A builder of robots and machine tools needs an AC servo motor for the axes of its machines. It will have the motor made under contract, 20,000 a year. The motor bolts to a machine's gearbox or screw housing, runs from an amplifier in a cabinet and tells that amplifier its position. It starts, stops and reverses all day. It must also creep smoothly, since the axis cuts and positions at low speed. Coolant and chips reach its outside, and gear oil reaches the shaft opening. The surrounding air is at 0 to 40 °C.

No brake or fan is wanted. Overload protection and the stop circuit are in the cabinet.

| Need | Target or limit |
|---|---|
| Rating | 850 W: 5.39 N m continuous at 1500 rpm |
| Peaks | 13.8 N m; 3000 rpm |
| Amplifier | 200 V three-phase; 7.1 A continuous, 17 A peak |
| Position signals | 8192 pulses a turn and an index on three pairs, which carry the rotor's pole position just after power-up; 5 V, 0.2 A |
| Shaft load | 490 N radial at mid-key, 98 N axial either way |
| Bearing life | 20,000 h at rated speed and load |
| Rotor inertia | At most 15 kg cm² |
| Machine's mounting pad | 130 mm square, 110 H7 recess, four M8 on a 145 mm circle |
| Shaft end | 19 h6, 37 mm long, tip 47 mm ahead of the pad; 5 x 5 x 25 key, M5 end thread |
| Cable plugs | MIL-DTL-5015, sizes 18-10 (power) and 20-29 (signals), from above |
| Room | 180 mm behind the pad, 120 mm above the shaft axis without plugs, no wider than the pad |
| Mass | At most 8 kg |
| Sealing | IP67 with plugs mated, apart from the shaft opening |

---

## What the loads come to

5.39 N m at 1500 rpm is 5.39 × 157.1 = 847 W. I measure stations rearward from the flange face. The radial load acts at station -30.5. With bearing centres at 14 and 105, the rear bearing takes 490 × 44.5 / 91 = 240 N and the front one 730 N. Acceleration sets the magnetic design (13.8 N m at 17 A), while continuous duty sets the cooling.

## Torque inside a 130 mm square

A frame that stays within the pad leaves a stator core of 116 mm. The rotor is 72 mm across in a 74 mm bore, and the core is 54 mm long.

| Choice | Alternative | Why it loses |
|---|---|---|
| 72 mm rotor | 80 mm, shorter core | Takes 4 of the 9 mm of coil depth; inertia is about 16 kg cm² at equal torque |
| Toothed star pressed into a yoke | One-piece core, wound through open slots | A 3 mm lane for the needle takes 1.15 mm from coils that average 5 mm, or 23% |
| Extruded frame | Die-cast frame | 1.5° of draft over 93 mm adds 2.4 mm a side, to be bored away |
| Encoder on its own bearings | Disc on the motor shaft | Over 133 mm and 60 K, aluminium outgrows steel by 0.09 mm, out of a 0.4 mm gap |

There are twelve teeth and eight poles. Each tooth carries 33 turns of 1.0 mm wire, and four coils in series make a phase. I estimate 6.1 N m at 7.1 A with warm magnets and 14.3 N m at 17 A. That gives 0.86 N m/A, so the motor generates 0.86 × 314 / √3 = 156 V between lines at 3000 rpm, with warm magnets and no load. Cold magnets generate more, and the loaded winding has its own voltage drop. Both must be worked out against the amplifier's 200 V before release.

The star's teeth are joined at the bore by 0.6 mm bridges. Saturated at 2 T, the two bridges beside a tooth leak about 2.4 T mm of the 15 T mm that enters it, or 16%. I accept that, because the coils can then be wound in the open and slid on from outside.

## Smooth creeping

Twelve teeth and eight poles cog 24 times a turn, every 15°. The magnets therefore lie in two rows, 7.5° apart, and the main cogging of one row opposes that of the other. One lamination serves both rows: turned over, it puts its ribs on the other side.

The sixteen magnets weigh 18 g each. At 3000 rpm each pulls outward with 0.018 × 0.0339 × 314² = 60 N. A 0.4 mm glass band holds them at about 7 MPa.

## Getting the heat out

Copper loss is 3 × 7.1² × 0.45 Ω = 68 W cold, and near 95 W hot. The core is shrunk into the aluminium frame with 0.2 mm of interference, so heat crosses metal to metal. Aluminium outgrows steel by 0.0013 mm a kelvin on this diameter, so half of the grip is left at 100 °C. Three sides of the frame have fins. The grooves are only about 1.5 mm deep at mid-side, where the round bore comes close, and up to 7 mm toward the corners.

## Shaft and bearings

A 6206 in front locates the rotor. Its inner ring sits between a shoulder and a circlip, its outer ring between the front shield and a steel retainer. The 6204 at the rear slides against a 250 N wave washer, so heat growth doesn't load the bearings.

The washer has to hold the rotor forward against 98 N and, where the shaft points up, the rotor's own 24 N: 122 N in all. One 0.6 mm thick would give 90 N, and the rotor would shift by the front bearing's play. At 0.8 mm it is 2.4 times as stiff, 125 N/mm, and 4.2 mm high when free. Narrow bearings (0.24 mm), their play (0.16), four lengths each held to ±0.05 (0.20) and heat growth (0.08) can open its 2.2 mm room to 2.9. There it still gives 1.3 × 125 = 163 N, and I accept no washer under 135 N.

With 98 N forward plus the washer, the front bearing's equivalent load is about 1080 N. Life is (19,500 / 1080)³ million turns, or about 65,000 h at 1500 rpm. Bending at the root of the 19 mm end is 490 × 20.5 mm, which gives 15 MPa. Peak torque gives 17 MPa on the 16 mm left under the key. Even if notches treble both, they combine to about 100 MPa, and C45 bears some 250 MPa in reversed bending.

## An encoder that heat can't disturb

A disc with 2048 lines, read four times a line, gives 8192 pulses. At a track radius of 19.5 mm one pulse is 0.015 mm, about as much as a motor bearing's play. The disc therefore has its own preloaded pair of 696 bearings in a separate housing on three posts. A bellows coupling joins the shafts without backlash; 0.1 mm of heat growth costs it 20 N/mm × 0.1 = 2 N. Its encoder end grips a round shaft, so the index can be set at any angle. Slots in the housing trim the rest. Three more tracks on the disc give the pole position, which the main board sends on the same pairs for a quarter of a second after power-up.

## Pieces, materials and processes

At 20,000 a year, dies and moulds suit most pieces; the shafts are turned.

| Pieces | Material | Process | What it asks of the shape |
|---|---|---|---|
| Frame | 6063-T6 | Extruded, bored, tapped, painted | One section from end to end |
| Shields, encoder cover, connector box, encoder housing | A380 | Die cast, seats machined | Draft; 0.5 mm of stock on machined faces |
| Laminations | M400-50A | Stamped | Fitting edges of yoke and rotor sheets cut at one stroke |
| Bobbins | PA6-GF30 V0 | Moulded | Tapered window, crowned walls |
| Dust ring | PBT-GF30 | Moulded | Draft toward the parting face |
| Shaft | C45 | Turned, milled, seal track hardened, ground | Diameters fall both ways from one collar |
| Encoder shaft, bearing spacer | Stainless 303 | Turned, ground | Relief at the journal's shoulder |
| Balance rings | Brass C260 | Blanked, bored | Flat |
| Bearing retainer | S355 | Blanked, recessed, tapped, plated | Flat |
| Cover gasket; lead bush | NBR | Die cut; moulded | Flat; slight taper |
| Rating plate; disc spacer | Aluminium 1050-H14; 5052-H32 | Stamped | Flat |
| Main and detector boards | FR4 | Etched, placed, soldered | Flat |

Bearings, magnets, slot papers, coupling, code disc, seals, receptacles and screws are bought.

Iron in place of about 1.4 kg of aluminium in frame and shields would add some 2.3 kg and break the 8 kg limit.

## Keeping coolant out

Each shield's spigot has a 1.5 mm O-ring in the frame. One O-ring under the connector box surrounds the lead slot, the box screws, the earth screw and the dowel hole, so none of them needs its own seal. The encoder cover's ears bear on metal and set its gasket from 2 to 1.55 mm. Copper rings seal the retainer screws. A 28 mm lip seal faces the oil. The pilot's end face also carries a 3 mm O-ring.

## Leads

Three 1.25 mm² leads leave behind the core through a rubber bush and curl part of the way round the box, so the power receptacle lifts out for soldering. Its contacts carry 23 A against 17 A. The earth lead is the longest inside the box, so that it is the last to tear. Nine signal wires end in a keyed plug, with enough slack to stand the cover 40 mm clear.

## Assembly and service

1. Wind the bobbins, slide them onto the star, press the yoke over them, connect and varnish.
2. Heat the frame to 160 °C and slide the stator in along a dowel.
3. Build the rotor with its bearings and the front shield, guide it into the stator and screw it down.
4. Fit the coupling, rear shield, connector box and encoder.
5. Hold the rotor on phase U with direct current, turn the disc to its index and lock the coupling.
6. Plug in the signal lead and close the cover. Fit seal, key and rating plate.

With the cover off, the encoder comes away as a unit. The shrunk-in stator isn't serviceable.

## Check against the brief

| Target | Verdict |
|---|---|
| 5.39 N m continuous | To be tested: 6.1 N m estimated; the winding must stay under 120 °C in 40 °C air |
| 13.8 N m peak | To be tested: 14.3 N m estimated, only 4% over |
| 3000 rpm on 200 V | To be tested: 156 V generated warm; cold magnets and the drop under load to be worked out first |
| Smooth creeping | To be tested |
| Position signals, 5 V supply | 8192 a turn met by count; signals and current to be tested |
| Shaft loads | Met: about 100 MPa with notches against 250 MPa, 730 N on the front bearing; the washer's 135 N or more outweighs 98 N rearward plus the rotor's 24 N |
| 20,000 h | Met for rolling fatigue; grease and lip seal to be tested |
| Inertia | Met: core with the shaft inside it 7.4, magnets 3.3, rings 1.1, rest 0.8, so 12.6 kg cm² |
| Pad, shaft end, plugs | Met: 130 mm flange, 109.98 mm pilot, four 9 mm holes on 145 mm; 18.99 mm shaft end, 37 mm long, tip at -47, 5 x 5 x 25 key, M5 thread; receptacles 18-10 and 20-29 face up |
| Room | Met: 161 mm behind, 106.6 mm above the axis, 130 mm wide |
| Mass | 6.8 kg specified: 6.7 kg of pieces and about 0.1 kg of leads, varnish and paint; to be weighed, with 1.2 kg to spare |
| IP67 | To be tested |

The peak torque is the weakest point. If it falls short, the core and magnets must be made longer, for which 19 mm of room is left behind; voltage and inertia would rise with them.

design.py (build123d, millimetres) builds the pieces and their assembly, and ends with product, the parts list, where each made piece names the folder of its shop programs. Its other words: bodies: what moves as one, the first standing still; joins: how the copies of a body hold; joints: a tree, each at 0 in the pose drawn; cables: drawn only; order: each copy with the way it comes from, and how far; show: about six seconds of the product at work; stands: false if it is held, hung or bolted down; mounted: what a wall, door or bench holds; part_of: the larger machine; in_place: wound, tied or threaded where it sits; carries: the load of its use; yearly: how many are made in a year; spec: the ratings, loads, sizes and flows of such a product; drives: what moves each axis; tools: tool points with their payload. Part 1 of 3:

FILE: design.py
"""Flange-mounted AC servo motor: 130 mm frame, 850 W, 5.39 N m at 1500 rpm, with an optical encoder.

Pieces on the axis are built about Z, which points to the rear, with Y up. A station is a distance behind the flange face.
"""
import functools
import math

from build123d import *


AXIS_HEIGHT = 65
STOCK = 0.5  # on the faces of castings that are machined
OUTER_DRAFT, INNER_DRAFT, POCKET_DRAFT = 1.5, 3, 5
GASKET, GASKET_SET = 1, 0.8  # under the receptacles, as cut and as clamped

# Flange: 145 bolt circle for M8 and 110 h7 pilot, as IEC 60072 F145
FLANGE, FLANGE_T, FLANGE_CORNER = 130, 12, 23
EAR_T, EAR_BEVEL = 8, 3.5
BLEND_AT, BLEND_DRAFT = 5, 12  # from this station the flange's sides slope down to the frame
MOUNT_CIRCLE, MOUNT_HOLE = 145, 9
PILOT_D, PILOT_H, PILOT_LEAD = 109.98, 6, 0.8
PILOT_RELIEF, PILOT_RELIEF_DEPTH = 2, 0.3
PILOT_RING_BORE, PILOT_RING_CORD = 97, 3  # the groove stretches it by 3%
PILOT_GROOVE_D, PILOT_GROOVE, PILOT_GROOVE_DEPTH = 100, 3.7, 2.3
RIBS, RIB_W, RIB_H = 12, 3.8, 4
POCKET_INNER, POCKET_OUTER, RETAINER_BOSS = 53, 93, 17
WEB = 3
BACK_POCKET_D, BACK_POCKET_FLOOR = 116.6, 3.5
SHIELD_CIRCLE, SHIELD_ANGLE = 132, 30
SHIELD_HOLE, SHIELD_CBORE, SHIELD_CBORE_DEPTH = 6.6, 12, 6.5
RETAINER_CIRCLE, RETAINER_ANGLE = 88, 30
RETAINER_HOLE, RETAINER_CBORE, RETAINER_SEAT = 5.5, 9.5, 2
SEALING_RING = (5, 9, 1)  # under the heads of the retainer screws

# Bearings as bore, outside and width, and where they stand
FRONT_BEARING, FRONT_BEARING_AT = (30, 62, 16), 6
REAR_BEARING, REAR_BEARING_AT = (20, 47, 14), 98
ENCODER_BEARING = (6, 15, 5)
FRONT_BEARING_END = FRONT_BEARING_AT + FRONT_BEARING[2]
REAR_BEARING_END = REAR_BEARING_AT + REAR_BEARING[2]
SEAL, SEAL_AT = (28, 45, 7), 3.5
# Wave washers as bore, outside, thickness and fitted height
REAR_WAVE = (39.2, 46.6, 0.8, 2.2)  # 4.2 high when free; it gives 250 N, and at least 135 N at its loosest fit, 2.9 high
ENCODER_WAVE = (12, 14.8, 0.2, 2)  # 2.6 high when free; it gives 14 N
WAVE_SQUEEZE = 0.3  # each is drawn so much higher than its room
RETAINER_T, RETAINER_BORE, RETAINER_D, RETAINER_LOBE = 5, 54, 74, 14
RETAINER_RECESS, RETAINER_NIP = 1, 0.2  # it centres on the bearing and stays so far off the hub
RETAINER_AT = FRONT_BEARING_END - RETAINER_RECESS
SPIGOT, SPIGOT_PLAY = 5, 0.04
SPIGOT_CORD, SPIGOT_GROOVE, SPIGOT_GROOVE_DEPTH = 1.5, 2, 1.15

# Frame
FRAME_END, ACROSS, BARREL_D = 105, 126, 125
FRAME_L = FRAME_END - FLANGE_T
TOP = ACROSS / 2
FINS, FIN_PITCH, FIN_GAP, FIN_ROOT_D, FIN_DEPTH = 15, 5, 2.5, 123, 7
FIN_BLOCK = FINS * FIN_PITCH - FIN_GAP
TOP_W, TOP_GROOVES, SHALLOW = 78, (30.5, 35.5), 1.5
BOSS_D, EDGE_R = 11.4, 0.5
CORNER_RIB_W, CORNER_RIB_TIP, CORNER_RIB_PITCH = 1.5, 64.5, 4.5
RAW_BORE, FRONT_BORE = 112, 114
SHIELD_THREAD = 17
LEAD_SLOT_L, LEAD_SLOT_W, LEAD_SLOT_AT = 14, 6, 95.5
BUSH_WALL, BUSH_L, BUSH_COLLAR, BUSH_COLLAR_T = 1, 6, 1, 0.8  # the bush reaches past the slot's inner edge
EARTH_AT = 85.5
DOWEL_D, DOWEL_L, DOWEL_AT, DOWEL_BITE, DOWEL_FIT = 4, 6, 78.5, 1.2, 0.02  # clocks the stator as it slides into the hot frame
PLATE_W, PLATE_L, PLATE_T, PLATE_R, PLATE_AT = 26, 34, 0.3, 2, 43

# Stator: a star of 12 teeth takes the wound bobbins from outside and is then pressed into the yoke
SHEET = 0.5
STATOR_D, STATOR_BORE = 116, 74
STATOR_SHRINK = 0.2  # the frame is heated to 160 C; at 100 C half of the grip is left
STATOR_AT, STATOR_SHEETS = 37, 108  # both stacks are built to their height within 0.25, with as many sheets as that takes
STATOR_L = STATOR_SHEETS * SHEET
STATOR_END = STATOR_AT + STATOR_L
YOKE_KEYWAY_W, YOKE_KEYWAY_DEPTH = DOWEL_D + 0.3, DOWEL_BITE + 0.3
SLOTS, TOOTH_W = 12, 11
HALF_SLOT = math.radians(180 / SLOTS)
BRIDGE_T = 0.6  # the bridges that join the shoes and close the slots
SHOE_X, SHOE_SEAT, SHOE_SLOPE, SHOE_TIP, YOKE_X = 39, 6.5, math.radians(35), 8.5, 50.5
DOVETAIL_NECK, DOVETAIL_W, DOVETAIL_L, DOVETAIL_FIT = 5, 6.4, 2, 0.02  # the fit is the interference on each face
PAPER_T, PAPER_R, PAPER_PLAY, PAPER_L, PAPER_LAP = 0.25, 0.3, 0.05, STATOR_L + 7, 3
BOBBIN_WALL, BOBBIN_PLAY, BOBBIN_DRAFT, BOBBIN_CROWN = 0.9, 0.1, 0.6, 0.3
BOBBIN_FROM, BOBBIN_TO = SHOE_X, YOKE_X - PAPER_T - 0.1
INNER_FLANGE, OUTER_FLANGE = (20, STATOR_L + 13), (25.6, STATOR_L + 17)
FLANGE_CROWN = 0.15  # the flanges thicken toward their middle, for draft
TUBE_W, TUBE_L = 13.2, STATOR_L + 2.6  # the bobbin's tube, on which the wire lies
COIL_INNER, COIL_OUTER, COIL_GAP = BOBBIN_FROM + BOBBIN_WALL + FLANGE_CROWN, BOBBIN_TO - BOBBIN_WALL - FLANGE_CROWN, 0.35
LEAD_GAP_W, LEAD_GAP_AT = 8, STATOR_L / 2 + 3  # in the outer flange

# Rotor: 8 poles
ROTOR_D, BAND_T, MAGNET_T, BOND = 72, 0.4, 3.5, 0.05
POLES, MAGNET_ARC = 8, 40
SKEW = 3.75  # the front half of the rotor leads and the rear half lags by so much, which cancels the cogging
ROTOR_AT, ROTOR_SHEETS, ROTOR_BORE = 35, 116, 36
ROTOR_L = ROTOR_SHEETS * SHEET
MAGNET_L = ROTOR_L / 2 - SHEET  # the rows meet at the middle; either half of the core may come out half a sheet short
CORE_D = ROTOR_D - 2 * (BAND_T + MAGNET_T + BOND)
TONGUE_W, TONGUE_SLOT_DEPTH = 6, 2.5
BALANCE_D, BALANCE_T = 70, 3
STACK_ROOM = 1  # the core is stacked to its height, up to 0.5 over; its seat is longer by so much

SHAFT_TIP, SHAFT_SHOULDER, SHAFT_END_D = -47, -10, 18.99
KEY_W, KEY_L, KEY_DEPTH, KEY_FROM_TIP, KEY_ANGLE = 5, 25, 3, 4, 130
KEY_AT, KEYWAY_W = SHAFT_TIP + KEY_FROM_TIP + KEY_L / 2, KEY_W - 0.02  # P9
END_THREAD, END_THREAD_DEPTH, END_SINK = 5, 12, 7
JOURNAL_FIT, CORE_FIT, BALANCE_FIT = 0.01, 0.04, 0.06  # interference of the k5 journals, the core and the balance rings
JOURNAL_R = 0.5  # at the bearings' shoulders: the grinding runs out there, within the rings' corners of R1
CIRCLIP_T, CIRCLIP_GROOVE_D, CIRCLIP_GROOVE_W = 1.5, 28.6, 1.6  # DIN 471
COLLAR_D, STUB_D, FLAT_DEPTH = 40, 5.99, 0.5
COUPLING_D, COUPLING_L, COUPLING_GRIP = 15, 20, 5.5
COUPLING_HUB_D, COUPLING_HUB_L, BELLOWS_ROOT_D, BELLOWS_WALL, BELLOWS_FOLDS = 14, 6, 9.5, 0.12, 5
COUPLING_AT = REAR_BEARING_END + 1
COUPLING_SCREW_L, COUPLING_SCREWS = 4, [(3, 0), (17, 0), (17, 90)]  # place and angle: one on the motor shaft's flat, two on the round encoder shaft

# Rear shield, from its seat on the frame
REAR_T = 7
RIM_H, LIP_H, REAR_HUB_D, REAR_HOLE = 12, 3.5, 56, 24
POST_CIRCLE, POST_D, ENCODER_AT = 73, 7, 140
POST_ANGLES = (15, 150, 270)  # uneven, so that the encoder fits one way only
POST_H = ENCODER_AT - FRAME_END
REGISTER_D, REGISTER_DEPTH = 67, 3
RIM_THREAD, POST_THREAD = 8.5, 7

# Encoder cover, from the pads of its ears
COVER_AT = FRAME_END + RIM_H
COVER_D, COVER_L, COVER_WALL = 92, 44, 3
COVER_BEVEL_AT, COVER_END_D = 28, 75
COVER_CIRCLE, COVER_EAR_D, COVER_EAR_T, COVER_HOLE = 102, 11, 6, 4.5
COVER_ANGLES = (45, 135, 220, 320)  # uneven, so that the cover fits one way only
COVER_GASKET, COVER_GASKET_SET = 2, 1.55  # as cut and as clamped
LAND_MARGIN = 1  # the land for the gasket is sunk to so far beyond the wall
PEDESTAL_W, PEDESTAL_TOP, PEDESTAL_WALL = 41, 62, 5
RAIL_X, RAIL_Y = 11.9, 52.5  # two rails in the pedestal keep its threads blind

# Receptacles to MIL-DTL-5015: flange, hole pitch, thread, barrel behind the flange, pin
POWER_SHELL, POWER_AT = (35, 27, 28.6, 25, 2.4), 88
SIGNAL_SHELL, SIGNAL_AT = (38, 29.4, 31.8, 28, 1.6), 140
SHELL_FLANGE_T, SHELL_H, SHELL_BARREL, CUP_L = 3, 19, 5, 4
SHELL_THREAD = 5.5
POWER_PINS = [(-3.6, -3.6), (-3.6, 3.6), (3.6, 3.6), (3.6, -3.6)]  # A to D: U, V, W, earth
SIGNAL_PINS = [(0, 0)] + [(r * math.sin(math.tau * k / n), r * math.cos(math.tau * k / n)) for r, n in ((5, 5), (10, 11)) for k in range(n)]

# Connector box, from the middle of its base
BOX_W, BOX_H, BOX_DRAFT, BOX_OPENING = 40, 20.8, 2, 30
FOOT_W, FOOT_FRONT, FOOT_REAR, FOOT_T = 44, -24.5, 22, 2.8
BOX_FLOOR, BOX_WINDOW, BOX_SCREWS, BOX_HOLE, BOX_CORE_OUTS = 3.8, (13, 25), (21, 10), 3.4, 30.6
BOX_RING, BOX_GROOVE, BOX_GROOVE_DEPTH = (27, 1.5), (27.6, 32), 1.15  # the O-ring's bore and cord; its groove, inside and outside
BOX_RELIEF_FROM, BOX_RELIEF = FRAME_END - POWER_AT, 0.5  # the foot stays off the rear shield
COLLAR_RECESS, COLLAR_RECESS_AT = (LEAD_SLOT_L + 2 * BUSH_COLLAR + 0.6, LEAD_SLOT_W + 2 * BUSH_COLLAR + 0.6), LEAD_SLOT_AT - POWER_AT  # for the lead bush
POWER_SEAT = TOP + BOX_H + GASKET_SET
SIGNAL_SEAT = PEDESTAL_TOP + GASKET_SET

# Encoder, from its seat on the posts
HOUSING_SPIGOT, HOUSING_EAR_T, DECK, PAD, PAD_D = 2, 2.5, 3.5, 5.3, 5.2
HUB_D, HUB_FACE, HUB_TOP, HUB_LIP_D = 22, -6.5, 6.7, 12.5
BEARING_SPACER = (6.1, 8.4, ENCODER_WAVE[3])  # between the inner rings; the wave washer pushes the outer rings apart
BEARING_PITCH = ENCODER_BEARING[2] + BEARING_SPACER[2]
HUB_SHOULDER = HUB_FACE + BEARING_PITCH + ENCODER_BEARING[2]
PHASING_CIRCLE, PHASING_ARC, PHASING_SLOT = POST_CIRCLE + 0.6, 8, 4
DISC_D, DISC_T, DISC_AT, DISC_PIN, TRACK_R = 44, 1, 7.4, 4, 19.5  # the tracks are on its underside, 0.4 over the detector's window
DISC_BORE = 5  # it stays off the fillet at the pin's foot wherever the disc is centred
RELIEF_D, RELIEF_W = 5.8, 1  # at the journal's shoulder, for the bearing's corner and the grinding wheel
SPACER_D, SPACER_T, CAP_H = 10, 1, 1.5
TAIL_SLOT = 1  # a screwdriver turns the disc by it, to set the phase
BOARD_D, BOARD_T, BOARD_AT, BOARD_CIRCLE, BOARD_HOLE, BOARD_THREAD = 60, 1.6, 11.5, 52, 2.7, 5.5
BOARD_NOTCH_W, BOARD_NOTCH_TO, BOARD_EYE = 9, -15.5, 6
DETECTOR_W, DETECTOR_FROM, DETECTOR_R, DETECTOR_T = 28, -13, 29.5, 0.8
DETECTOR_SCREWS, DETECTOR_HOLE = [(-9.5, -23.5), (0, -26)], 2.2
DETECTOR_PINS, PIN_D, PIN_L, PIN_PROUD, PIN_FIT, PIN_HOLE = [(-10.5, -16), (10.5, -16)], 2.5, 6, 1.2, 0.015, 2.55  # two dowels put the detector under the tracks
HEADER_AT, HEADER_PITCH, HEADER_HOLE = (9.5, -24.5), 1.27, 0.65
HEADER_PIN, HEADER_BODY, HEADER_POST, HEADER_TAIL, HEADER_SOCKET_H = 0.4, 1, 3, 0.7, 4.3  # the tails are clipped to so much beyond their board
EMITTER_D, EMITTER_PITCH, EMITTER_PADS, EMITTER_HOLE = 4.7, 2.54, -12.5, 0.9
DUST_RING_AT = HOUSING_EAR_T + 0.2  # it hangs on the main board and laps over the deck's step
DUST_RING_H = BOARD_AT + BOARD_T - DUST_RING_AT
SOCKET_AT, SOCKET_PITCH, SOCKET_PINS, SOCKET_H = 17, 1.25, 9, 4.25

# Washers as bore, outside and thickness, and the earth tag
WASHER_M3, WASHER_M4, SPRING_WASHER_M4 = (3.2, 7, 0.5), (4.3, 9, 0.8), (4.6, 7.6, 0.9)
TAG_RING, TAG_T, TAG_W, TAG_BEND, TAG_TAIL, TAG_EYE = 7, 0.3, 3.5, 5.5, 8.5, 1.6
TAG_EYE_AT = TAG_T / 2 + TAG_TAIL - TAG_W / 2

BASE = (Align.CENTER, Align.CENTER, Align.MIN)
HUNG = (Align.CENTER, Align.CENTER, Align.MAX)
TAP_DRILL = {2: 1.6, 2.5: 2.05, 3: 2.5, 4: 3.3, 5: 4.2, 6: 5}
DRILL_PAST = 2.5  # a blind hole is drilled so much deeper than its thread


def level(z):
    return Plane.XY.offset(z)


def polar(r, angle):
    return r * math.cos(math.radians(angle)), r * math.sin(math.radians(angle))


def around(circle, angles):
    """Places on a circle at these angles, each turned to face outward."""
    return [Rot(0, 0, angle) * Pos(circle / 2, 0) for angle in angles]


def half_section(corners):
    """A face to revolve about Z. A corner is (diameter, z), followed by "C" or "R" and a size where it is chamfered or rounded."""
    with BuildSketch(Plane.XZ) as section:
        with BuildLine():
            Polyline(*[(d / 2, z) for d, z, *_ in corners], close=True)
        make_face()
        for d, z, *edge in corners:
            if edge:
                {"C": chamfer, "R": fillet}[edge[0]](section.vertices().sort_by_distance((d / 2, z, 0))[0], edge[1])
    return section.sketch


def cone(d, start, end, draft):
    """A drafted boss or core pin, d across at z = start, that narrows toward z = end."""
    with BuildPart() as pin:
        with BuildSketch(level(start)):
            Circle(d / 2)
        extrude(amount=end - start, taper=draft)
    return pin.part


def tapped(d, depth):
    """What drill and tap take out under z = 0 for a blind thread."""
    core, drilled = TAP_DRILL[d], depth + DRILL_PAST
    with BuildPart() as hole:
        revolve(half_section([(0, 0), (d, 0), (d, -depth), (core, -depth), (core, -drilled), (0, -drilled - core / 2 * math.tan(math.radians(20)))]), Axis.Z)
    return hole.part


def spigot_outline(bore, seat, way):
    """The turned spigot of a shield, from its nose to its seat, with the groove for the O-ring."""
    d, floor = bore - SPIGOT_PLAY, bore - 2 * SPIGOT_GROOVE_DEPTH
    near, far = seat + way * (SPIGOT - SPIGOT_GROOVE) / 2, seat + way * (SPIGOT + SPIGOT_GROOVE) / 2
    return [(d - 2, seat + way * (SPIGOT + 0.5)), (d, seat + way * (SPIGOT - 0.5)), (d, far), (floor, far), (floor, near), (d, near), (d, seat, "R", 0.5)]


# ---------------------------------------------------------------- front shield

FRONT_FACE = [(40, -PILOT_H), (PILOT_D, -PILOT_H, "C", PILOT_LEAD), (PILOT_D, 0), (170, 0)]
SEAL_SEAT = [(SEAL[1] + 2, -PILOT_H), (SEAL[1], -PILOT_H, "C", 0.5), (SEAL[1], SEAL_AT, "R", 0.5), (41, SEAL_AT), (41, FRONT_BEARING_AT)]
FRONT_HUB_END = RETAINER_AT - RETAINER_NIP
FRONT_SEAT = [(104, FRONT_HUB_END), (FRONT_BEARING[1], FRONT_HUB_END, "C", 0.8), (FRONT_BEARING[1], FRONT_BEARING_AT, "R", 0.5),
              (56, FRONT_BEARING_AT), (56, FRONT_BEARING_AT - 1, "R", 0.5), (38, FRONT_BEARING_AT - 1)]
FRONT_SPIGOT = spigot_outline(FRONT_BORE, FLANGE_T, 1) + [(170, FLANGE_T)]


def rib_pockets():
    """The twelve pockets between the ribs of the pilot's face."""
    with BuildPart() as pockets:
        with BuildSketch(level(-PILOT_H - STOCK)) as plan:
            Circle(POCKET_OUTER / 2)
            Circle(POCKET_INNER / 2, mode=Mode.SUBTRACT)
            with PolarLocations(POCKET_OUTER / 2, RIBS):
                Rectangle(POCKET_OUTER / 2, RIB_W, mode=Mode.SUBTRACT)
            with PolarLocations(RETAINER_CIRCLE / 2, 3, RETAINER_ANGLE):
                Circle(RETAINER_BOSS / 2, mode=Mode.SUBTRACT)
            fillet(plan.vertices(), 2)
        extrude(amount=RIB_H + STOCK, taper=POCKET_DRAFT)
        fillet(pockets.edges().group_by(Axis.Z)[-1], 1)
    return pockets.part


def ear_reliefs():
    """What one corner ear lacks of the flange's thickness."""
    with BuildPart() as relief:
        with BuildSketch(level(FLANGE_T + STOCK)) as plan:
            with Locations((TOP_W / 2, TOP_W / 2)):
                Rectangle(40, 40, align=(Align.MIN, Align.MIN))
                Rectangle(12, 11, align=(Align.MIN, Align.CENTER))  # toward the screw's boss
            Circle(BACK_POCKET_D / 2, mode=Mode.SUBTRACT)
            fillet(plan.vertices().sort_by_distance((0, 0, 0))[:4], 1.5)
        extrude(amount=EAR_T - EAR_BEVEL - FLANGE_T - STOCK, taper=INNER_DRAFT)
        with BuildSketch(level(EAR_T - EAR_BEVEL - 0.5)):
            RectangleRounded(FLANGE + 1, FLANGE + 1, FLANGE_CORNER + 0.5)
        extrude(amount=EAR_BEVEL + 0.5, taper=40, mode=Mode.SUBTRACT)
    return relief.part


def rim_blend():
    """What the flange's sides lack where they slope down to the frame."""
    with BuildPart() as blend:
        with Locations((0, 0, BLEND_AT)):
            Box(FLANGE + 4, FLANGE + 4, FLANGE_T, align=BASE)
        with BuildSketch(level(BLEND_AT)):
            RectangleRounded(FLANGE, FLANGE, FLANGE_CORNER - 1)
        extrude(amount=FLANGE_T, taper=BLEND_DRAFT, mode=Mode.SUBTRACT)
    return blend.part


def back_pocket():
    """Cores one side of the flange from behind, under the frame's end."""
    with BuildPart() as pocket:
        with BuildSketch(level(FLANGE_T + STOCK)) as plan:
            with Locations((0, WEB - TOP_W / 2)):
                Rectangle(FLANGE / 2 - WEB - 0.3, TOP_W / 2 - WEB + polar(SHIELD_CIRCLE / 2, SHIELD_ANGLE)[1] - SHIELD_CBORE / 2 - 2, align=(Align.MIN, Align.MIN))
            Circle(BACK_POCKET_D / 2, mode=Mode.SUBTRACT)
            fillet(plan.vertices(), 1.5)
        extrude(amount=BACK_POCKET_FLOOR - FLANGE_T - STOCK, taper=INNER_DRAFT)
        fillet(pocket.edges().group_by(Axis.Z)[0], 0.8)
    return pocket.part


@functools.cache
def front_shield_casting():
    face, back, floor, hub_end = -STOCK, FLANGE_T + STOCK, RIB_H - PILOT_H + WEB, FRONT_HUB_END + STOCK
    nose = FLANGE_T + SPIGOT
    pockets, blend, reliefs = rib_pockets(), rim_blend(), [ear_reliefs(), back_pocket()]
    boss, screw_core = cone(13.5, floor, hub_end, 2), cone(5.1, hub_end, RETAINER_SEAT - STOCK, 2)
    head_core, mount_core = cone(RETAINER_CBORE - 0.6, -PILOT_H - STOCK, RETAINER_SEAT - STOCK, 3.5), cone(MOUNT_HOLE - 0.4, EAR_T, face, 3.5)
    shield_core, shank_core = cone(SHIELD_CBORE - 0.6, face, SHIELD_CBORE_DEPTH - STOCK, 4), cone(SHIELD_HOLE - 0.4, back, SHIELD_CBORE_DEPTH - STOCK, 4)
    with BuildPart() as casting:
        with BuildSketch(level(face)):
            RectangleRounded(FLANGE, FLANGE, FLANGE_CORNER)
        extrude(amount=back - face, taper=OUTER_DRAFT)
        add(blend, mode=Mode.SUBTRACT)
        with PolarLocations(0, 4):
            add(reliefs, mode=Mode.SUBTRACT)
        add(cone(PILOT_D + 1.4, face, -PILOT_H - STOCK, 2))
        add(cone(FRONT_BORE + 1.2, back, nose, 2.5))
        # the room between hub and spigot, with its ribs and screw bosses
        add(cone(80, back, hub_end, 0))
        revolve(half_section([(69.4, hub_end), (71, floor, "R", 1.5), (106.8, floor, "R", 1.5), (108.8, hub_end)]), Axis.Z, mode=Mode.SUBTRACT)
        with BuildSketch(level(floor)):
            with PolarLocations(RETAINER_CIRCLE / 2, 6, RETAINER_ANGLE):
                Rectangle(22, 3.6)
        extrude(amount=FLANGE_T - floor, taper=INNER_DRAFT)
        with PolarLocations(RETAINER_CIRCLE / 2, 3, RETAINER_ANGLE):
            add(boss)
            add([screw_core, head_core], mode=Mode.SUBTRACT)
        add(pockets, mode=Mode.SUBTRACT)
        # cores for the seal's and the bearing's seats
        revolve(half_section([(0, -PILOT_H - STOCK), (44.4, -PILOT_H - STOCK), (43.4, SEAL_AT - STOCK, "R", 0.8), (40, SEAL_AT - STOCK), (40, FRONT_BEARING_AT - 0.7),
                              (55, FRONT_BEARING_AT - 0.7), (55.4, FRONT_BEARING_AT + 0.3), (60, FRONT_BEARING_AT + 0.3, "R", 0.8), (61.4, hub_end), (0, hub_end)]), Axis.Z, mode=Mode.SUBTRACT)
        with PolarLocations(MOUNT_CIRCLE / 2, 4, 45):
            add(mount_core, mode=Mode.SUBTRACT)
        with PolarLocations(SHIELD_CIRCLE / 2, 4, SHIELD_ANGLE):
            add([shield_core, shank_core], mode=Mode.SUBTRACT)
    return casting.part


def make_front_shield():
    with BuildPart() as shield:
        add(front_shield_casting())
        for turned in (FRONT_FACE + [(170, -10), (40, -10)], SEAL_SEAT + [(0, FRONT_BEARING_AT), (0, -10), (SEAL[1] + 2, -10)],
                       FRONT_SEAT + [(38, 30), (104, 30)], FRONT_SPIGOT + [(170, 30), (FRONT_SPIGOT[0][0], 30)]):
            revolve(half_section(turned), Axis.Z, mode=Mode.SUBTRACT)
        with BuildSketch(level(-PILOT_H)):  # groove for the pilot ring
            Circle(PILOT_GROOVE_D / 2 + PILOT_GROOVE)
            Circle(PILOT_GROOVE_D / 2, mode=Mode.SUBTRACT)
        extrude(amount=PILOT_GROOVE_DEPTH, mode=Mode.SUBTRACT)
        with BuildSketch():  # relief at the pilot's foot
            Circle(PILOT_D / 2 + PILOT_RELIEF)
            Circle(PILOT_D / 2, mode=Mode.SUBTRACT)
        extrude(amount=PILOT_RELIEF_DEPTH, mode=Mode.SUBTRACT)
        with PolarLocations(MOUNT_CIRCLE / 2, 4, 45):
            Cylinder(MOUNT_HOLE / 2, FLANGE_T, align=BASE, mode=Mode.SUBTRACT)
        with PolarLocations(SHIELD_CIRCLE / 2, 4, SHIELD_ANGLE):
            Cylinder(SHIELD_HOLE / 2, FLANGE_T, align=BASE, mode=Mode.SUBTRACT)
            Cylinder(SHIELD_CBORE / 2, SHIELD_CBORE_DEPTH, align=BASE, mode=Mode.SUBTRACT)
        with Locations((0, 0, RETAINER_SEAT)), PolarLocations(RETAINER_CIRCLE / 2, 3, RETAINER_ANGLE):
            Cylinder(RETAINER_HOLE / 2, FRONT_BEARING_END, align=BASE, mode=Mode.SUBTRACT)
            Cylinder(RETAINER_CBORE / 2, PILOT_H + RETAINER_SEAT, align=HUNG, mode=Mode.SUBTRACT)
    return shield.part


# ---------------------------------------------------------------- frame

SHOULDER = STATOR_AT - FLANGE_T
STATOR_SEAT = [(STATOR_D + 3, FRAME_L), (STATOR_D, FRAME_L, "C", 0.6), (STATOR_D, SHOULDER + 1.8), (STATOR_D + 0.8, SHOULDER + 0.8), (STATOR_D + 0.8, SHOULDER, "R", 0.5),
               (FRONT_BORE, SHOULDER), (FRONT_BORE, 0.6)]


@functools.cache
def body_outline():
    """The outline that frame and rear shield share: a barrel, three fin blocks, the top, four screw bosses and the corner ribs."""
    with BuildSketch() as outline:
        Circle(BARREL_D / 2)
        Rectangle(ACROSS, FIN_BLOCK)
        Rectangle(FIN_BLOCK, TOP, align=(Align.CENTER, Align.MAX))  # the underside is like the sides
        Rectangle(TOP_W, TOP, align=(Align.CENTER, Align.MIN))
        with PolarLocations(SHIELD_CIRCLE / 2, 4, SHIELD_ANGLE):
            Circle(BOSS_D / 2)
        for k in (-1, 0, 1):
            with PolarLocations(CORNER_RIB_TIP, 4, 45 + k * CORNER_RIB_PITCH):
                Rectangle(4, CORNER_RIB_W, align=(Align.MAX, Align.CENTER))
        fillet(outline.vertices(), EDGE_R)
    return outline.sketch


@functools.cache
def groove(depth):
    """A groove that runs into the face x = 0, with a rounded root and rounded lips."""
    half, mouth = FIN_GAP / 2, FIN_GAP / 2 + EDGE_R
    with BuildSketch() as cut:
        with BuildLine():
            side = [RadiusArc((0, mouth), (-EDGE_R, half), EDGE_R), Line((-EDGE_R, half), (0.9 - depth, half)), RadiusArc((0.9 - depth, half), (-depth, half - 0.9), -0.9)]
            mirror(side, Plane.XZ)
            Line((-depth, half - 0.9), (-depth, 0.9 - half))
            Polyline((0, mouth), (1, mouth), (1, -mouth), (0, -mouth))
        make_face()
    return cut.sketch


@functools.cache
def frame_section():
    """The extrusion: grooves between the fins go down to the barrel, and stay shallow over the screw bosses."""
    boss = polar(SHIELD_CIRCLE / 2, SHIELD_ANGLE)[1]
    grooves = [(90, side * across, SHALLOW) for across in TOP_GROOVES for side in (1, -1)]
    for k in range(FINS - 1):
        across = (k + 1 - FINS / 2) * FIN_PITCH
        depth = SHALLOW if abs(across - boss) < BOSS_D / 2 else min(TOP - math.sqrt((FIN_ROOT_D / 2) ** 2 - across**2), FIN_DEPTH)
        grooves += [(side, across, depth) for side in (0, 180, 270)]
    cuts = [Rot(0, 0, side) * Pos(TOP, across) * groove(depth) for side, across, depth in grooves]
    with BuildSketch() as section:
        add(body_outline())
        add(cuts, mode=Mode.SUBTRACT)
        Circle(RAW_BORE / 2, mode=Mode.SUBTRACT)
    return section.sketch


def make_frame():
    thread = tapped(6, SHIELD_THREAD)
    with BuildPart() as frame:
        extrude(frame_section(), amount=FRAME_L)
        revolve(half_section(STATOR_SEAT + [(FRONT_BORE + 1.2, 0), (0, 0), (0, FRAME_L + 1), (STATOR_D + 3, FRAME_L + 1)]), Axis.Z, mode=Mode.SUBTRACT)
        with PolarLocations(SHIELD_CIRCLE / 2, 4, SHIELD_ANGLE), Locations(Pos(0, 0, FRAME_L), Rot(180, 0, 0)):
            add(thread, mode=Mode.SUBTRACT)
        with BuildSketch(Plane.XZ.offset(-TOP)):  # under the connector box
            with Locations((0, LEAD_SLOT_AT - FLANGE_T)):
                SlotOverall(LEAD_SLOT_L, LEAD_SLOT_W)
            with Locations((0, POWER_AT - FLANGE_T)), GridLocations(*BOX_SCREWS, 2, 2):
                Circle(3 / 2)
            with Locations((0, EARTH_AT - FLANGE_T)):
                Circle(4 / 2)
            with Locations((0, DOWEL_AT - FLANGE_T)):
                Circle((DOWEL_D - DOWEL_FIT) / 2)
        extrude(amount=10, mode=Mode.SUBTRACT)
    return frame.part


def make_lead_bush():
    """Lines the frame's slot; its collar lies in a recess under the connector box."""
    with BuildPart() as bush:
        with BuildSketch():
            SlotOverall(LEAD_SLOT_L + 2 * BUSH_COLLAR, LEAD_SLOT_W + 2 * BUSH_COLLAR)
        extrude(amount=BUSH_COLLAR_T)
        with BuildSketch():
            SlotOverall(LEAD_SLOT_L, LEAD_SLOT_W)
        extrude(amount=-BUSH_L, taper=1)
        with BuildSketch(level(BUSH_COLLAR_T)):
            SlotOverall(LEAD_SLOT_L - 2 * BUSH_WALL, LEAD_SLOT_W - 2 * BUSH_WALL)
        extrude(amount=-BUSH_L - BUSH_COLLAR_T, taper=1, mode=Mode.SUBTRACT)
    return bush.part


def make_rating_plate():
    with BuildPart() as plate:
        with BuildSketch():
            RectangleRounded(PLATE_W, PLATE_L, PLATE_R)
        extrude(amount=PLATE_T)
    return plate.part


# ---------------------------------------------------------------- rear shield and cover

REAR_HUB_FACE = REAR_BEARING_AT - FRAME_END + 0.5
WAVE_SEAT = REAR_BEARING_END + REAR_WAVE[3] - FRAME_END
REAR_SEAT_D = REAR_BEARING[1] + 0.02  # G7: the outer ring slides
REAR_SEAT = [(REAR_HUB_D + 2, REAR_HUB_FACE), (REAR_SEAT_D, REAR_HUB_FACE, "C", 0.8), (REAR_SEAT_D, WAVE_SEAT, "R", 0.3), (REAR_HOLE - 2, WAVE_SEAT)]
REAR_SPIGOT = spigot_outline(STATOR_D, 0, -1) + [(160, 0)]
LIP_D = COVER_D - 2 * COVER_WALL - 0.4
COVER_SEAT = [(LIP_D - 2, RIM_H + LIP_H + 0.5), (LIP_D, RIM_H + LIP_H - 0.5), (LIP_D, RIM_H, "R", 0.5), (140, RIM_H)]
REGISTER = [(POST_CIRCLE + POST_D + 4, POST_H), (REGISTER_D, POST_H, "C", 0.3), (REGISTER_D, POST_H - REGISTER_DEPTH, "R", 0.5), (REGISTER_D - 4, POST_H - REGISTER_DEPTH)]


def cover_outline():
    """The outside of the cover's mouth: a ring with four ears and the pedestal on top."""
    with BuildSketch() as outline:
        Circle(COVER_D / 2)
        Rectangle(PEDESTAL_W, PEDESTAL_TOP + 1, align=(Align.CENTER, Align.MIN))
        with Locations(*around(COVER_CIRCLE - COVER_EAR_D, COVER_ANGLES)):
            SlotCenterToCenter(COVER_EAR_D, COVER_EAR_D)
        fillet([v for v in outline.vertices() if v.Y > PEDESTAL_TOP or abs(math.hypot(v.X, v.Y) - COVER_D / 2) < 0.01], 3.5)
    return outline.sketch


def cover_room():
    """The inside of the cover's mouth."""
    with BuildSketch() as room:
        Circle(COVER_D / 2 - COVER_WALL)
        Rectangle(PEDESTAL_W - 2 * COVER_WALL, PEDESTAL_TOP - PEDESTAL_WALL + 1, align=(Align.CENTER, Align.MIN))
        fillet(room.vertices(), 2.5)
    return room.sketch


@functools.cache
def rear_shield_casting():
    face, floor, rim = -STOCK, REAR_T - WEB, RIM_H + STOCK
    drawn_in = offset(body_outline(), -(REAR_T - face) * math.tan(math.radians(OUTER_DRAFT)))
    post, boss = cone(POST_D + 1.2, REAR_T, POST_H + STOCK, 1.2), cone(10.5, floor, -1.5, POCKET_DRAFT)
    screw_core, lead = cone(SHIELD_HOLE - 0.4, REAR_T, face, 3.5), cone(TAP_DRILL[4], rim, RIM_H - RIM_THREAD, INNER_DRAFT)
    with BuildPart() as casting:
        loft([Pos(0, 0, face) * body_outline(), Pos(0, 0, REAR_T) * drawn_in], ruled=True)
        add(cone(STATOR_D + 1.2, face, -SPIGOT, 2.5))
        revolve(half_section([(0, -SPIGOT), (110, -SPIGOT), (109, floor, "R", 1.5), (0, floor)]), Axis.Z, mode=Mode.SUBTRACT)
        with BuildSketch(level(floor)):
            with PolarLocations(41, 6):
                Rectangle(30, 3.4)
        extrude(amount=-floor - 1, taper=POCKET_DRAFT)
        revolve(half_section([(0, REAR_HUB_FACE - STOCK), (REAR_HUB_D - 1.2, REAR_HUB_FACE - STOCK), (REAR_HUB_D, floor), (REAR_HUB_D, REAR_T),
                              (REAR_HUB_D - 1, RIM_H, "R", 2), (0, RIM_H)]), Axis.Z)
        revolve(half_section([(0, REAR_HUB_FACE - STOCK), (46.4, REAR_HUB_FACE - STOCK), (45.2, WAVE_SEAT - STOCK, "R", 0.8), (REAR_HOLE + 0.5, WAVE_SEAT - STOCK),
                              (REAR_HOLE, RIM_H), (0, RIM_H)]), Axis.Z, mode=Mode.SUBTRACT)
        with BuildPart() as seat:  # the rim that carries the cover, and the lip that centres it
            with BuildSketch(level(REAR_T)):
                add(cover_outline())
                Rectangle(ACROSS * 2, 2 * PEDESTAL_TOP + 0.6, mode=Mode.INTERSECT)
            extrude(amount=rim - REAR_T, taper=2)
            with BuildSketch(level(rim)) as well:
                Rectangle(PEDESTAL_W - 2 * COVER_WALL - 2, PEDESTAL_TOP - PEDESTAL_WALL, align=(Align.CENTER, Align.MIN))
                Circle(LIP_D / 2 + 1.5, mode=Mode.SUBTRACT)
                fillet(well.vertices(), 2)
            extrude(amount=REAR_T - rim, taper=POCKET_DRAFT, mode=Mode.SUBTRACT)
            add(cone(LIP_D + 1, rim, RIM_H + LIP_H, POCKET_DRAFT))
            add(cone(LIP_D - 6.6, RIM_H + LIP_H, REAR_T, 4), mode=Mode.SUBTRACT)
        with Locations(*around(POST_CIRCLE, POST_ANGLES)):
            add(post)
        with Locations(*around(COVER_CIRCLE, COVER_ANGLES)):
            add(boss)
            add(lead, mode=Mode.SUBTRACT)
        with PolarLocations(SHIELD_CIRCLE / 2, 4, SHIELD_ANGLE):
            add(screw_core, mode=Mode.SUBTRACT)
    return casting.part


def make_rear_shield():
    rim_thread, post_thread = tapped(4, RIM_THREAD), tapped(3, POST_THREAD)
    with BuildPart() as shield:
        add(rear_shield_casting())
        for turned in (REAR_SEAT + [(REAR_HOLE - 2, -10), (REAR_HUB_D + 2, -10)], REAR_SPIGOT + [(160, -10), (REAR_SPIGOT[0][0], -10)],
                       COVER_SEAT + [(140, 20), (LIP_D - 2, 20)], REGISTER + [(REGISTER_D - 4, 40), (REGISTER[0][0], 40)]):
            revolve(half_section(turned), Axis.Z, mode=Mode.SUBTRACT)
        with PolarLocations(SHIELD_CIRCLE / 2, 4, SHIELD_ANGLE):
            Cylinder(SHIELD_HOLE / 2, REAR_T, align=BASE, mode=Mode.SUBTRACT)
        with Locations((0, 0, RIM_H)), Locations(*around(COVER_CIRCLE, COVER_ANGLES)):
            add(rim_thread, mode=Mode.SUBTRACT)
        with Locations((0, 0, POST_H)), Locations(*around(POST_CIRCLE, POST_ANGLES)):
            add(post_thread, mode=Mode.SUBTRACT)
    return shield.part


SIGNAL_Z = SIGNAL_AT - COVER_AT
PEDESTAL = Plane(origin=(0, PEDESTAL_TOP, SIGNAL_Z), x_dir=(-1, 0, 0), z_dir=(0, 1, 0))


def cover_body(wall, draft, corner):
    """The bevelled drum with its pedestal: the outside at a wall of 0, or the room within a wall."""
    d, end = COVER_D - 2 * wall, COVER_L - wall
    knee = d - 2 * (COVER_BEVEL_AT + STOCK) * math.tan(math.radians(draft))
    with BuildPart() as body:
        revolve(half_section([(0, -STOCK), (d, -STOCK), (knee, COVER_BEVEL_AT, "R", 8), (COVER_END_D - wall, end), (0, end)]), Axis.Z)
        with BuildSketch(level(-STOCK)) as pedestal:
            if wall:
                Rectangle(PEDESTAL_W - 2 * wall, RAIL_Y, align=(Align.CENTER, Align.MIN))
                Rectangle(2 * RAIL_X, PEDESTAL_TOP + 1 - PEDESTAL_WALL, align=(Align.CENTER, Align.MIN))
            else:
                Rectangle(PEDESTAL_W, PEDESTAL_TOP + 1, align=(Align.CENTER, Align.MIN))
            fillet(pedestal.vertices(), corner)
        extrude(amount=end + STOCK, taper=draft)
        fillet([edge for edge in body.edges(Select.NEW) if edge.bounding_box().size.Z > 0.1], corner)
        fillet(body.edges().group_by(Axis.Z)[-1], corner - 1.5)
    return body.part


def cover_core():
    return cover_body(COVER_WALL, OUTER_DRAFT, 2.5)


def cover_slide():
    """The side core for the receptacle's opening."""
    with BuildPart() as slide:
        with BuildSketch(PEDESTAL.offset(2)):
            Circle(SIGNAL_SHELL[3] / 2 + 1)
        extrude(amount=RAIL_Y - PEDESTAL_TOP - 4, taper=INNER_DRAFT)
    return slide.part


@functools.cache
def cover_casting():
    outside = cover_body(0, 1, 3.5)
    with BuildPart() as casting:
        add(outside)
        with BuildSketch(level(-STOCK)):  # screw ears
            with Locations(*around(COVER_CIRCLE - COVER_EAR_D, COVER_ANGLES)):
                SlotCenterToCenter(COVER_EAR_D, COVER_EAR_D)
        extrude(amount=COVER_EAR_T + STOCK, taper=INNER_DRAFT)
        add([cover_core(), cover_slide()], mode=Mode.SUBTRACT)
    return casting.part


def make_encoder_cover():
    thread = tapped(3, SHELL_THREAD)
    with BuildPart() as cover:
        add(cover_casting())
        split(bisect_by=Plane.XY)
        split(bisect_by=PEDESTAL, keep=Keep.BOTTOM)
        with BuildSketch():  # the ears bear on the shield and set the gasket's squeeze
            Circle(COVER_D / 2 + LAND_MARGIN)
            Rectangle(PEDESTAL_W + 2 * LAND_MARGIN, PEDESTAL_TOP + LAND_MARGIN, align=(Align.CENTER, Align.MIN))
        extrude(amount=COVER_GASKET_SET, mode=Mode.SUBTRACT)
        with Locations(*around(COVER_CIRCLE, COVER_ANGLES)):
            Cylinder(COVER_HOLE / 2, COVER_EAR_T, align=BASE, mode=Mode.SUBTRACT)
        with Locations(PEDESTAL), GridLocations(SIGNAL_SHELL[1], SIGNAL_SHELL[1], 2, 2):
            add(thread, mode=Mode.SUBTRACT)
    return cover.part


def cover_gasket_plan():
    with BuildSketch() as plan:
        Circle(COVER_D / 2)
        Rectangle(PEDESTAL_W, PEDESTAL_TOP, align=(Align.CENTER, Align.MIN))
        fillet(plan.vertices(), 2.5)
        add(cover_room(), mode=Mode.SUBTRACT)
    return plan.sketch


def make_cover_gasket():
    with BuildPart() as gasket:
        extrude(cover_gasket_plan(), amount=COVER_GASKET)
    return gasket.part


# ---------------------------------------------------------------- connector box


def foot_outline():
    with BuildSketch() as foot:
        with Locations((0, (FOOT_FRONT + FOOT_REAR) / 2)):
            RectangleRounded(FOOT_W, FOOT_REAR - FOOT_FRONT, 4)
    return foot.sketch


def box_core():
    """The room in the box, with a screw boss in each corner and the window for the leads."""
    with BuildPart() as core:
        with BuildSketch(level(BOX_H + STOCK)) as plan:
            Rectangle(BOX_OPENING, BOX_OPENING)
            with GridLocations(POWER_SHELL[1], POWER_SHELL[1], 2, 2):
                Circle(3.3, mode=Mode.SUBTRACT)
            fillet(plan.vertices(), 2)
        extrude(amount=BOX_FLOOR - BOX_H - STOCK, taper=2.3)
        fillet(core.edges().group_by(Axis.Z)[0], 0.8)
        with BuildSketch(level(BOX_FLOOR)):
            RectangleRounded(*BOX_WINDOW, 5)
        extrude(amount=-BOX_FLOOR - STOCK, taper=POCKET_DRAFT)
    return core.part


@functools.cache
def box_casting():
    lead, core_out = cone(TAP_DRILL[3], BOX_H + STOCK, BOX_H - 6.5, INNER_DRAFT), cone(5, -STOCK, 9.5, 3.5)
    with BuildPart() as casting:
        extrude(Pos(0, 0, -STOCK) * foot_outline(), amount=FOOT_T + STOCK, taper=POCKET_DRAFT)
        fillet(casting.edges().group_by(Axis.Z)[-1], 0.8)
        with BuildSketch(level(FOOT_T)):
            RectangleRounded(BOX_W, BOX_W, 3)
        extrude(amount=BOX_H + STOCK - FOOT_T, taper=BOX_DRAFT)
        with BuildPart() as step:  # the low step at the front
            with BuildSketch(level(FOOT_T)):
                with Locations((0, -BOX_W / 2 + 2)):
                    RectangleRounded(BOX_W - 1, 8, 3)
            extrude(amount=2.7, taper=INNER_DRAFT)
            extrude(step.faces().sort_by(Axis.Z)[-1], amount=2.3, taper=45)
        add(box_core(), mode=Mode.SUBTRACT)
        with GridLocations(POWER_SHELL[1], POWER_SHELL[1], 2, 2):  # the corners are cored from both sides
            add(lead, mode=Mode.SUBTRACT)
        with GridLocations(BOX_CORE_OUTS, BOX_CORE_OUTS, 2, 2):
            add(core_out, mode=Mode.SUBTRACT)
    return casting.part


def make_connector_box():
    thread = tapped(3, SHELL_THREAD)
    with BuildPart() as box:
        add(box_casting())
        split(bisect_by=Plane.XY)
        split(bisect_by=level(BOX_H), keep=Keep.BOTTOM)
        with BuildSketch():  # groove for the O-ring
            Circle(BOX_GROOVE[1] / 2)
            Circle(BOX_GROOVE[0] / 2, mode=Mode.SUBTRACT)
        extrude(amount=BOX_GROOVE_DEPTH, mode=Mode.SUBTRACT)
        with BuildSketch():  # recess for the lead bush
            with Locations((0, COLLAR_RECESS_AT)):
                SlotOverall(*COLLAR_RECESS)
        extrude(amount=BUSH_COLLAR_T, mode=Mode.SUBTRACT)
        with Locations((0, BOX_RELIEF_FROM)):
            Box(FOOT_W, FOOT_REAR, BOX_RELIEF, align=(Align.CENTER, Align.MIN, Align.MIN), mode=Mode.SUBTRACT)
        with GridLocations(*BOX_SCREWS, 2, 2):
            Cylinder(BOX_HOLE / 2, BOX_FLOOR, align=BASE, mode=Mode.SUBTRACT)
        with Locations((0, 0, BOX_H)), GridLocations(POWER_SHELL[1], POWER_SHELL[1], 2, 2):
            add(thread, mode=Mode.SUBTRACT)
    return box.part


# ---------------------------------------------------------------- stator


def turned_by(points, angle):
    return [tuple(Vector(x, y).rotate(Axis.Z, angle))[:2] for x, y in points]


def dovetail(grow):
    """The +Y half of a tooth's outer end, from its shoulder to its tip, grown on each face."""
    return [(YOKE_X + grow, DOVETAIL_NECK / 2 + grow), (YOKE_X + DOVETAIL_L + grow, DOVETAIL_W / 2 + grow)]


def mirrored(half):
    return [(x, -y) for x, y in half] + half[::-1]


def at_tips(sketch, beyond):
    return [v for v in sketch.vertices() if math.hypot(v.X, v.Y) > beyond]


def make_star_lamination():
    """Twelve teeth with dovetails, joined at the bore by thin bridges."""
    tip = (SHOE_X - (SHOE_TIP - SHOE_SEAT) * math.tan(SHOE_SLOPE), SHOE_TIP)
    (_, side), = turned_by([tip], -180 / SLOTS)
    bridge = turned_by([(STATOR_BORE / 2 + BRIDGE_T, side)], 180 / SLOTS)
    tooth = mirrored([*bridge, tip, (SHOE_X, SHOE_SEAT), (SHOE_X, TOOTH_W / 2), (YOKE_X + DOVETAIL_FIT, TOOTH_W / 2), *dovetail(DOVETAIL_FIT)])
    with BuildPart() as lamination:
        with BuildSketch() as plan:
            Polygon(*[corner for k in range(SLOTS) for corner in turned_by(tooth, 360 / SLOTS * k)], align=None)
            fillet(at_tips(plan, YOKE_X + DOVETAIL_L), 0.3 + DOVETAIL_FIT)
            Circle(STATOR_BORE / 2, mode=Mode.SUBTRACT)
        extrude(amount=SHEET)
    return lamination.part


def make_yoke_lamination():
    """A ring with a flat and a socket for each tooth; the keyway runs over the frame's dowel."""
    seat = mirrored([(YOKE_X, YOKE_X * math.tan(HALF_SLOT)), *dovetail(0)])[:-1]
    with BuildSketch() as room:
        Polygon(*[corner for k in range(SLOTS) for corner in turned_by(seat, 360 / SLOTS * k)], align=None)
        fillet(at_tips(room, YOKE_X + DOVETAIL_L), 0.3)
    with BuildPart() as lamination:
        with BuildSketch():
            Circle((STATOR_D + STATOR_SHRINK) / 2)
            add(room.sketch, mode=Mode.SUBTRACT)
            with Locations((0, STATOR_D / 2)):
                RectangleRounded(YOKE_KEYWAY_W, 2 * YOKE_KEYWAY_DEPTH, 0.3, mode=Mode.SUBTRACT)
        extrude(amount=SHEET)
    return lamination.part


def tube_section(gap=0):
    """The outside of the bobbin's tube: crowned at its ends, for draft."""
    w, l = TUBE_W / 2 + gap, TUBE_L / 2 + gap
    with BuildSketch() as section:
        Polygon((w, -l), (w, l), (0, l + BOBBIN_CROWN), (-w, l), (-w, -l), (0, -l - BOBBIN_CROWN), align=None)
        fillet([v for v in section.vertices() if abs(v.X) > 1], 1 + gap)
    return section.sketch


def bobbin_window():
    """The room for the tooth, wider at the mouth that goes on first."""
    taper = (BOBBIN_TO - BOBBIN_FROM) * math.tan(math.radians(BOBBIN_DRAFT))
    with BuildPart() as window:
        with BuildSketch(Plane.YZ.offset(BOBBIN_FROM)):
            Rectangle(TOOTH_W + 2 * (BOBBIN_PLAY + taper), STATOR_L + 2 * (3 * BOBBIN_PLAY + taper))
        extrude(amount=BOBBIN_TO - BOBBIN_FROM, taper=BOBBIN_DRAFT)
    return window.part

def make_bobbin():
    """One piece all round its tooth, with the motor's axis as its origin; the leads leave by the gaps in the outer flange."""
    window, tube = bobbin_window(), tube_section()
    with BuildPart() as bobbin:
        for back, way, (width, length) in ((BOBBIN_FROM, 1, INNER_FLANGE), (BOBBIN_TO, -1, OUTER_FLANGE)):
            edge, middle = back + way * BOBBIN_WALL, back + way * (BOBBIN_WALL + FLANGE_CROWN)
            with BuildSketch():
                Polygon(*[(back, -width / 2), (edge, -width / 2), (middle, 0), (edge, width / 2), (back, width / 2)][::way], align=None)
            extrude(amount=length / 2, both=True)
        fillet([edge for edge in bobbin.edges().filter_by(Axis.X) if abs(edge.center().Y) > 1], 2)
        extrude(Plane.YZ.offset(BOBBIN_FROM) * tube, amount=BOBBIN_TO - BOBBIN_FROM)
        add(window, mode=Mode.SUBTRACT)
        with BuildSketch(Plane.YZ.offset(BOBBIN_TO)):
            with Locations((0, OUTER_FLANGE[1] / 2), (0, -OUTER_FLANGE[1] / 2)):
                RectangleRounded(LEAD_GAP_W, OUTER_FLANGE[1] - 2 * LEAD_GAP_AT, 1)
        extrude(amount=-2 * BOBBIN_WALL, mode=Mode.SUBTRACT)
    return bobbin.part


def coil_build(x):
    """How thick the winding may lie on the bobbin at the radius x."""
    return x * math.tan(HALF_SLOT) - COIL_GAP - TUBE_W / 2


def make_coil():
    """33 turns of 1.0 wire in layers of 8, 7, 8, 7 and 3, drawn as the room that they have."""
    window = tube_section(0.02)
    with BuildPart() as coil:
        for x in (COIL_INNER, COIL_OUTER):
            with BuildSketch(Plane.YZ.offset(x)):
                RectangleRounded(TUBE_W + 2 * coil_build(x), TUBE_L + 2 * (BOBBIN_CROWN + coil_build(x)), 1 + coil_build(x))
        loft(ruled=True)
        extrude(Plane.YZ.offset(COIL_INNER) * window, amount=COIL_OUTER - COIL_INNER, mode=Mode.SUBTRACT)
    return coil.part


def paper_corners(out):
    """A face of the slot paper, so far outside its inner one, with X along the middle of the slot: toe, heel, heel, toe."""
    height, along = PAPER_PLAY + PAPER_T - out, Vector(-math.sin(HALF_SLOT), math.cos(HALF_SLOT))
    heels = [Vector((x - height * math.sin(HALF_SLOT)) / math.cos(HALF_SLOT), height) for x in (BOBBIN_FROM - 0.02 - out, BOBBIN_TO + 0.02 + out)]
    toes = [heel + along * (PAPER_LAP + (out + way * out * math.sin(HALF_SLOT)) / math.cos(HALF_SLOT)) for heel, way in zip(heels, (-1, 1))]
    return [tuple(p)[:2] for p in (toes[0], *heels, toes[1])]


def make_slot_paper():
    """A channel that shuts one side of a bobbin: it parts the phases and laps behind both flanges, over 3.5 of creepage to the iron."""
    inside, outside = paper_corners(0), paper_corners(PAPER_T)
    with BuildPart() as paper:
        with BuildSketch() as section:
            Polygon(*outside, *inside[::-1], align=None)
            for corners, radius in ((inside, PAPER_R), (outside, PAPER_R + PAPER_T)):
                fillet([section.vertices().sort_by_distance((*heel, 0))[0] for heel in corners[1:3]], radius)
        extrude(amount=PAPER_L / 2, both=True)
    return paper.part


# ---------------------------------------------------------------- shaft and rotor

FRONT_JOURNAL, REAR_JOURNAL, CORE_SEAT = FRONT_BEARING[0] + JOURNAL_FIT, REAR_BEARING[0] + JOURNAL_FIT, ROTOR_BORE + CORE_FIT
COLLAR_END = ROTOR_AT - BALANCE_T
CORE_SEAT_END = ROTOR_AT + ROTOR_L + BALANCE_T + STACK_ROOM
SHAFT_TAIL = COUPLING_AT + COUPLING_GRIP
SHAFT_FRONT = [(0, SHAFT_TIP), (SHAFT_END_D, SHAFT_TIP, "C", 0.8), (SHAFT_END_D, SHAFT_SHOULDER, "R", 1), (SEAL[0], SHAFT_SHOULDER, "C", 0.8),
               (SEAL[0], 1.3), (FRONT_JOURNAL, 2.3), (FRONT_JOURNAL, FRONT_BEARING_END, "R", JOURNAL_R), (37, FRONT_BEARING_END, "C", 0.3),
               (37, COLLAR_END - 4, "R", 0.8), (COLLAR_D, COLLAR_END - 4, "C", 0.3), (COLLAR_D, COLLAR_END - 2)]
SHAFT_REAR = [(0, SHAFT_TAIL), (STUB_D, SHAFT_TAIL, "C", 0.4), (STUB_D, COUPLING_AT, "R", 0.5),
              (REAR_JOURNAL, COUPLING_AT, "C", 0.8), (REAR_JOURNAL, REAR_BEARING_AT, "R", JOURNAL_R), (26, REAR_BEARING_AT), (26, CORE_SEAT_END, "R", 0.5),
              (CORE_SEAT, CORE_SEAT_END, "C", 0.6), (CORE_SEAT, COLLAR_END, "R", 0.5), (COLLAR_D, COLLAR_END, "C", 0.3), (COLLAR_D, COLLAR_END - 2)]


def make_shaft():
    thread = tapped(END_THREAD, END_THREAD_DEPTH)
    with BuildPart() as shaft:
        revolve(half_section(SHAFT_FRONT[:-1] + SHAFT_REAR[-2::-1]), Axis.Z)
        with BuildSketch(level(FRONT_BEARING_AT)):  # circlip groove
            Circle(FRONT_JOURNAL)
            Circle(CIRCLIP_GROOVE_D / 2, mode=Mode.SUBTRACT)
        extrude(amount=-CIRCLIP_GROOVE_W, mode=Mode.SUBTRACT)
        with Locations(Pos(0, 0, SHAFT_TIP) * Rot(180, 0, 0)):
            add(thread, mode=Mode.SUBTRACT)
            Cone(0, END_SINK / 2, END_SINK / 2 / math.tan(math.radians(30)), align=HUNG, mode=Mode.SUBTRACT)
        with BuildSketch(Plane.YZ.offset(SHAFT_END_D / 2 - KEY_DEPTH)):
            with Locations((0, KEY_AT)):
                SlotOverall(KEY_L, KEYWAY_W, rotation=90)
        extrude(amount=KEY_W, mode=Mode.SUBTRACT)
        with BuildSketch(Plane.YZ.offset(ROTOR_BORE / 2 - TONGUE_SLOT_DEPTH)):  # keyway for the core's tongue
            with Locations((0, (ROTOR_AT + CORE_SEAT_END) / 2)):
                SlotCenterToCenter(CORE_SEAT_END - ROTOR_AT, TONGUE_W, rotation=90)
        extrude(amount=TONGUE_W, mode=Mode.SUBTRACT)
        with Locations((STUB_D / 2 - FLAT_DEPTH, 0, SHAFT_TAIL)):  # flat for the coupling's screw
            Box(2, STUB_D, COUPLING_GRIP - 0.6, align=(Align.MIN, Align.CENTER, Align.MAX), mode=Mode.SUBTRACT)
    return shaft.part


def rotor_plan():
    with BuildSketch() as plan:
        Circle(CORE_D / 2)
        with PolarLocations(CORE_D / 2, POLES, 180 / POLES + SKEW):  # ribs that space the magnets; turned over, the sheet gives the other half of the skew
            RectangleRounded(2.4, 2.6, 0.4)
        Circle(ROTOR_BORE / 2, mode=Mode.SUBTRACT)
        with Locations((ROTOR_BORE / 2, 0)):
            RectangleRounded(2 * (TONGUE_SLOT_DEPTH - 0.3), TONGUE_W - 0.1, 0.5)
    return plan.sketch


def make_rotor_lamination():
    with BuildPart() as lamination:
        extrude(rotor_plan(), amount=SHEET)
    return lamination.part


BALANCE_ID = CORE_SEAT - BALANCE_FIT
BALANCE_BORE = [(BALANCE_ID + 4, BALANCE_T), (BALANCE_ID, BALANCE_T, "C", 0.5), (BALANCE_ID, 0.5), (BALANCE_ID + 1, 0)]


def make_balance_ring():
    """Brass, so that it takes no flux from the magnets' ends."""
    with BuildPart() as ring:
        revolve(half_section(BALANCE_BORE[1:] + [(BALANCE_D, 0), (BALANCE_D, BALANCE_T)]), Axis.Z)
    return ring.part


def make_magnet():
    with BuildPart() as magnet:
        with BuildSketch(Plane.XZ.rotated((0, 0, -MAGNET_ARC / 2))):
            with Locations((CORE_D / 2 + BOND, 0)):
                Rectangle(MAGNET_T, MAGNET_L, align=(Align.MIN, Align.MIN))
        revolve(axis=Axis.Z, revolution_arc=MAGNET_ARC)
    return magnet.part


def make_rotor_band():
    with BuildPart() as band:
        Cylinder(ROTOR_D / 2, ROTOR_L, align=BASE)
        Hole(ROTOR_D / 2 - BAND_T)
    return band.part


def retainer_plan():
    with BuildSketch() as plan:
        Circle(RETAINER_D / 2)
        with PolarLocations(RETAINER_CIRCLE / 2 - RETAINER_LOBE / 2, 3, RETAINER_ANGLE):
            SlotCenterToCenter(RETAINER_LOBE, RETAINER_LOBE)
        fillet([v for v in plan.vertices() if abs(math.hypot(v.X, v.Y) - RETAINER_D / 2) < 0.01], 5)
    return plan.sketch


RETAINER_NEST = [(FRONT_BEARING[1] + 3, 0), (FRONT_BEARING[1] + 0.2, 0, "C", 0.3), (FRONT_BEARING[1] + 0.2, RETAINER_RECESS, "R", 0.5), (RETAINER_BORE - 2, RETAINER_RECESS)]


def make_bearing_retainer():
    with BuildPart() as retainer:
        extrude(retainer_plan(), amount=RETAINER_T)
        Hole(RETAINER_BORE / 2)
        revolve(half_section(RETAINER_NEST + [(RETAINER_NEST[-1][0], -1), (RETAINER_NEST[0][0], -1)]), Axis.Z, mode=Mode.SUBTRACT)
        with PolarLocations(RETAINER_CIRCLE / 2, 3, RETAINER_ANGLE):
            Hole(5 / 2)
    return retainer.part


# ---------------------------------------------------------------- encoder

HOUSING_D = REGISTER_D - 0.04
HOUSING_EAR = (13.6, 14)
HUB_BORE = ENCODER_BEARING[1] + 0.025  # the outer rings are bonded in
HUB_SEAT = [(HUB_D + 2, HUB_FACE), (HUB_BORE, HUB_FACE, "C", 0.3), (HUB_BORE, HUB_SHOULDER), (HUB_LIP_D - 0.6, HUB_SHOULDER)]
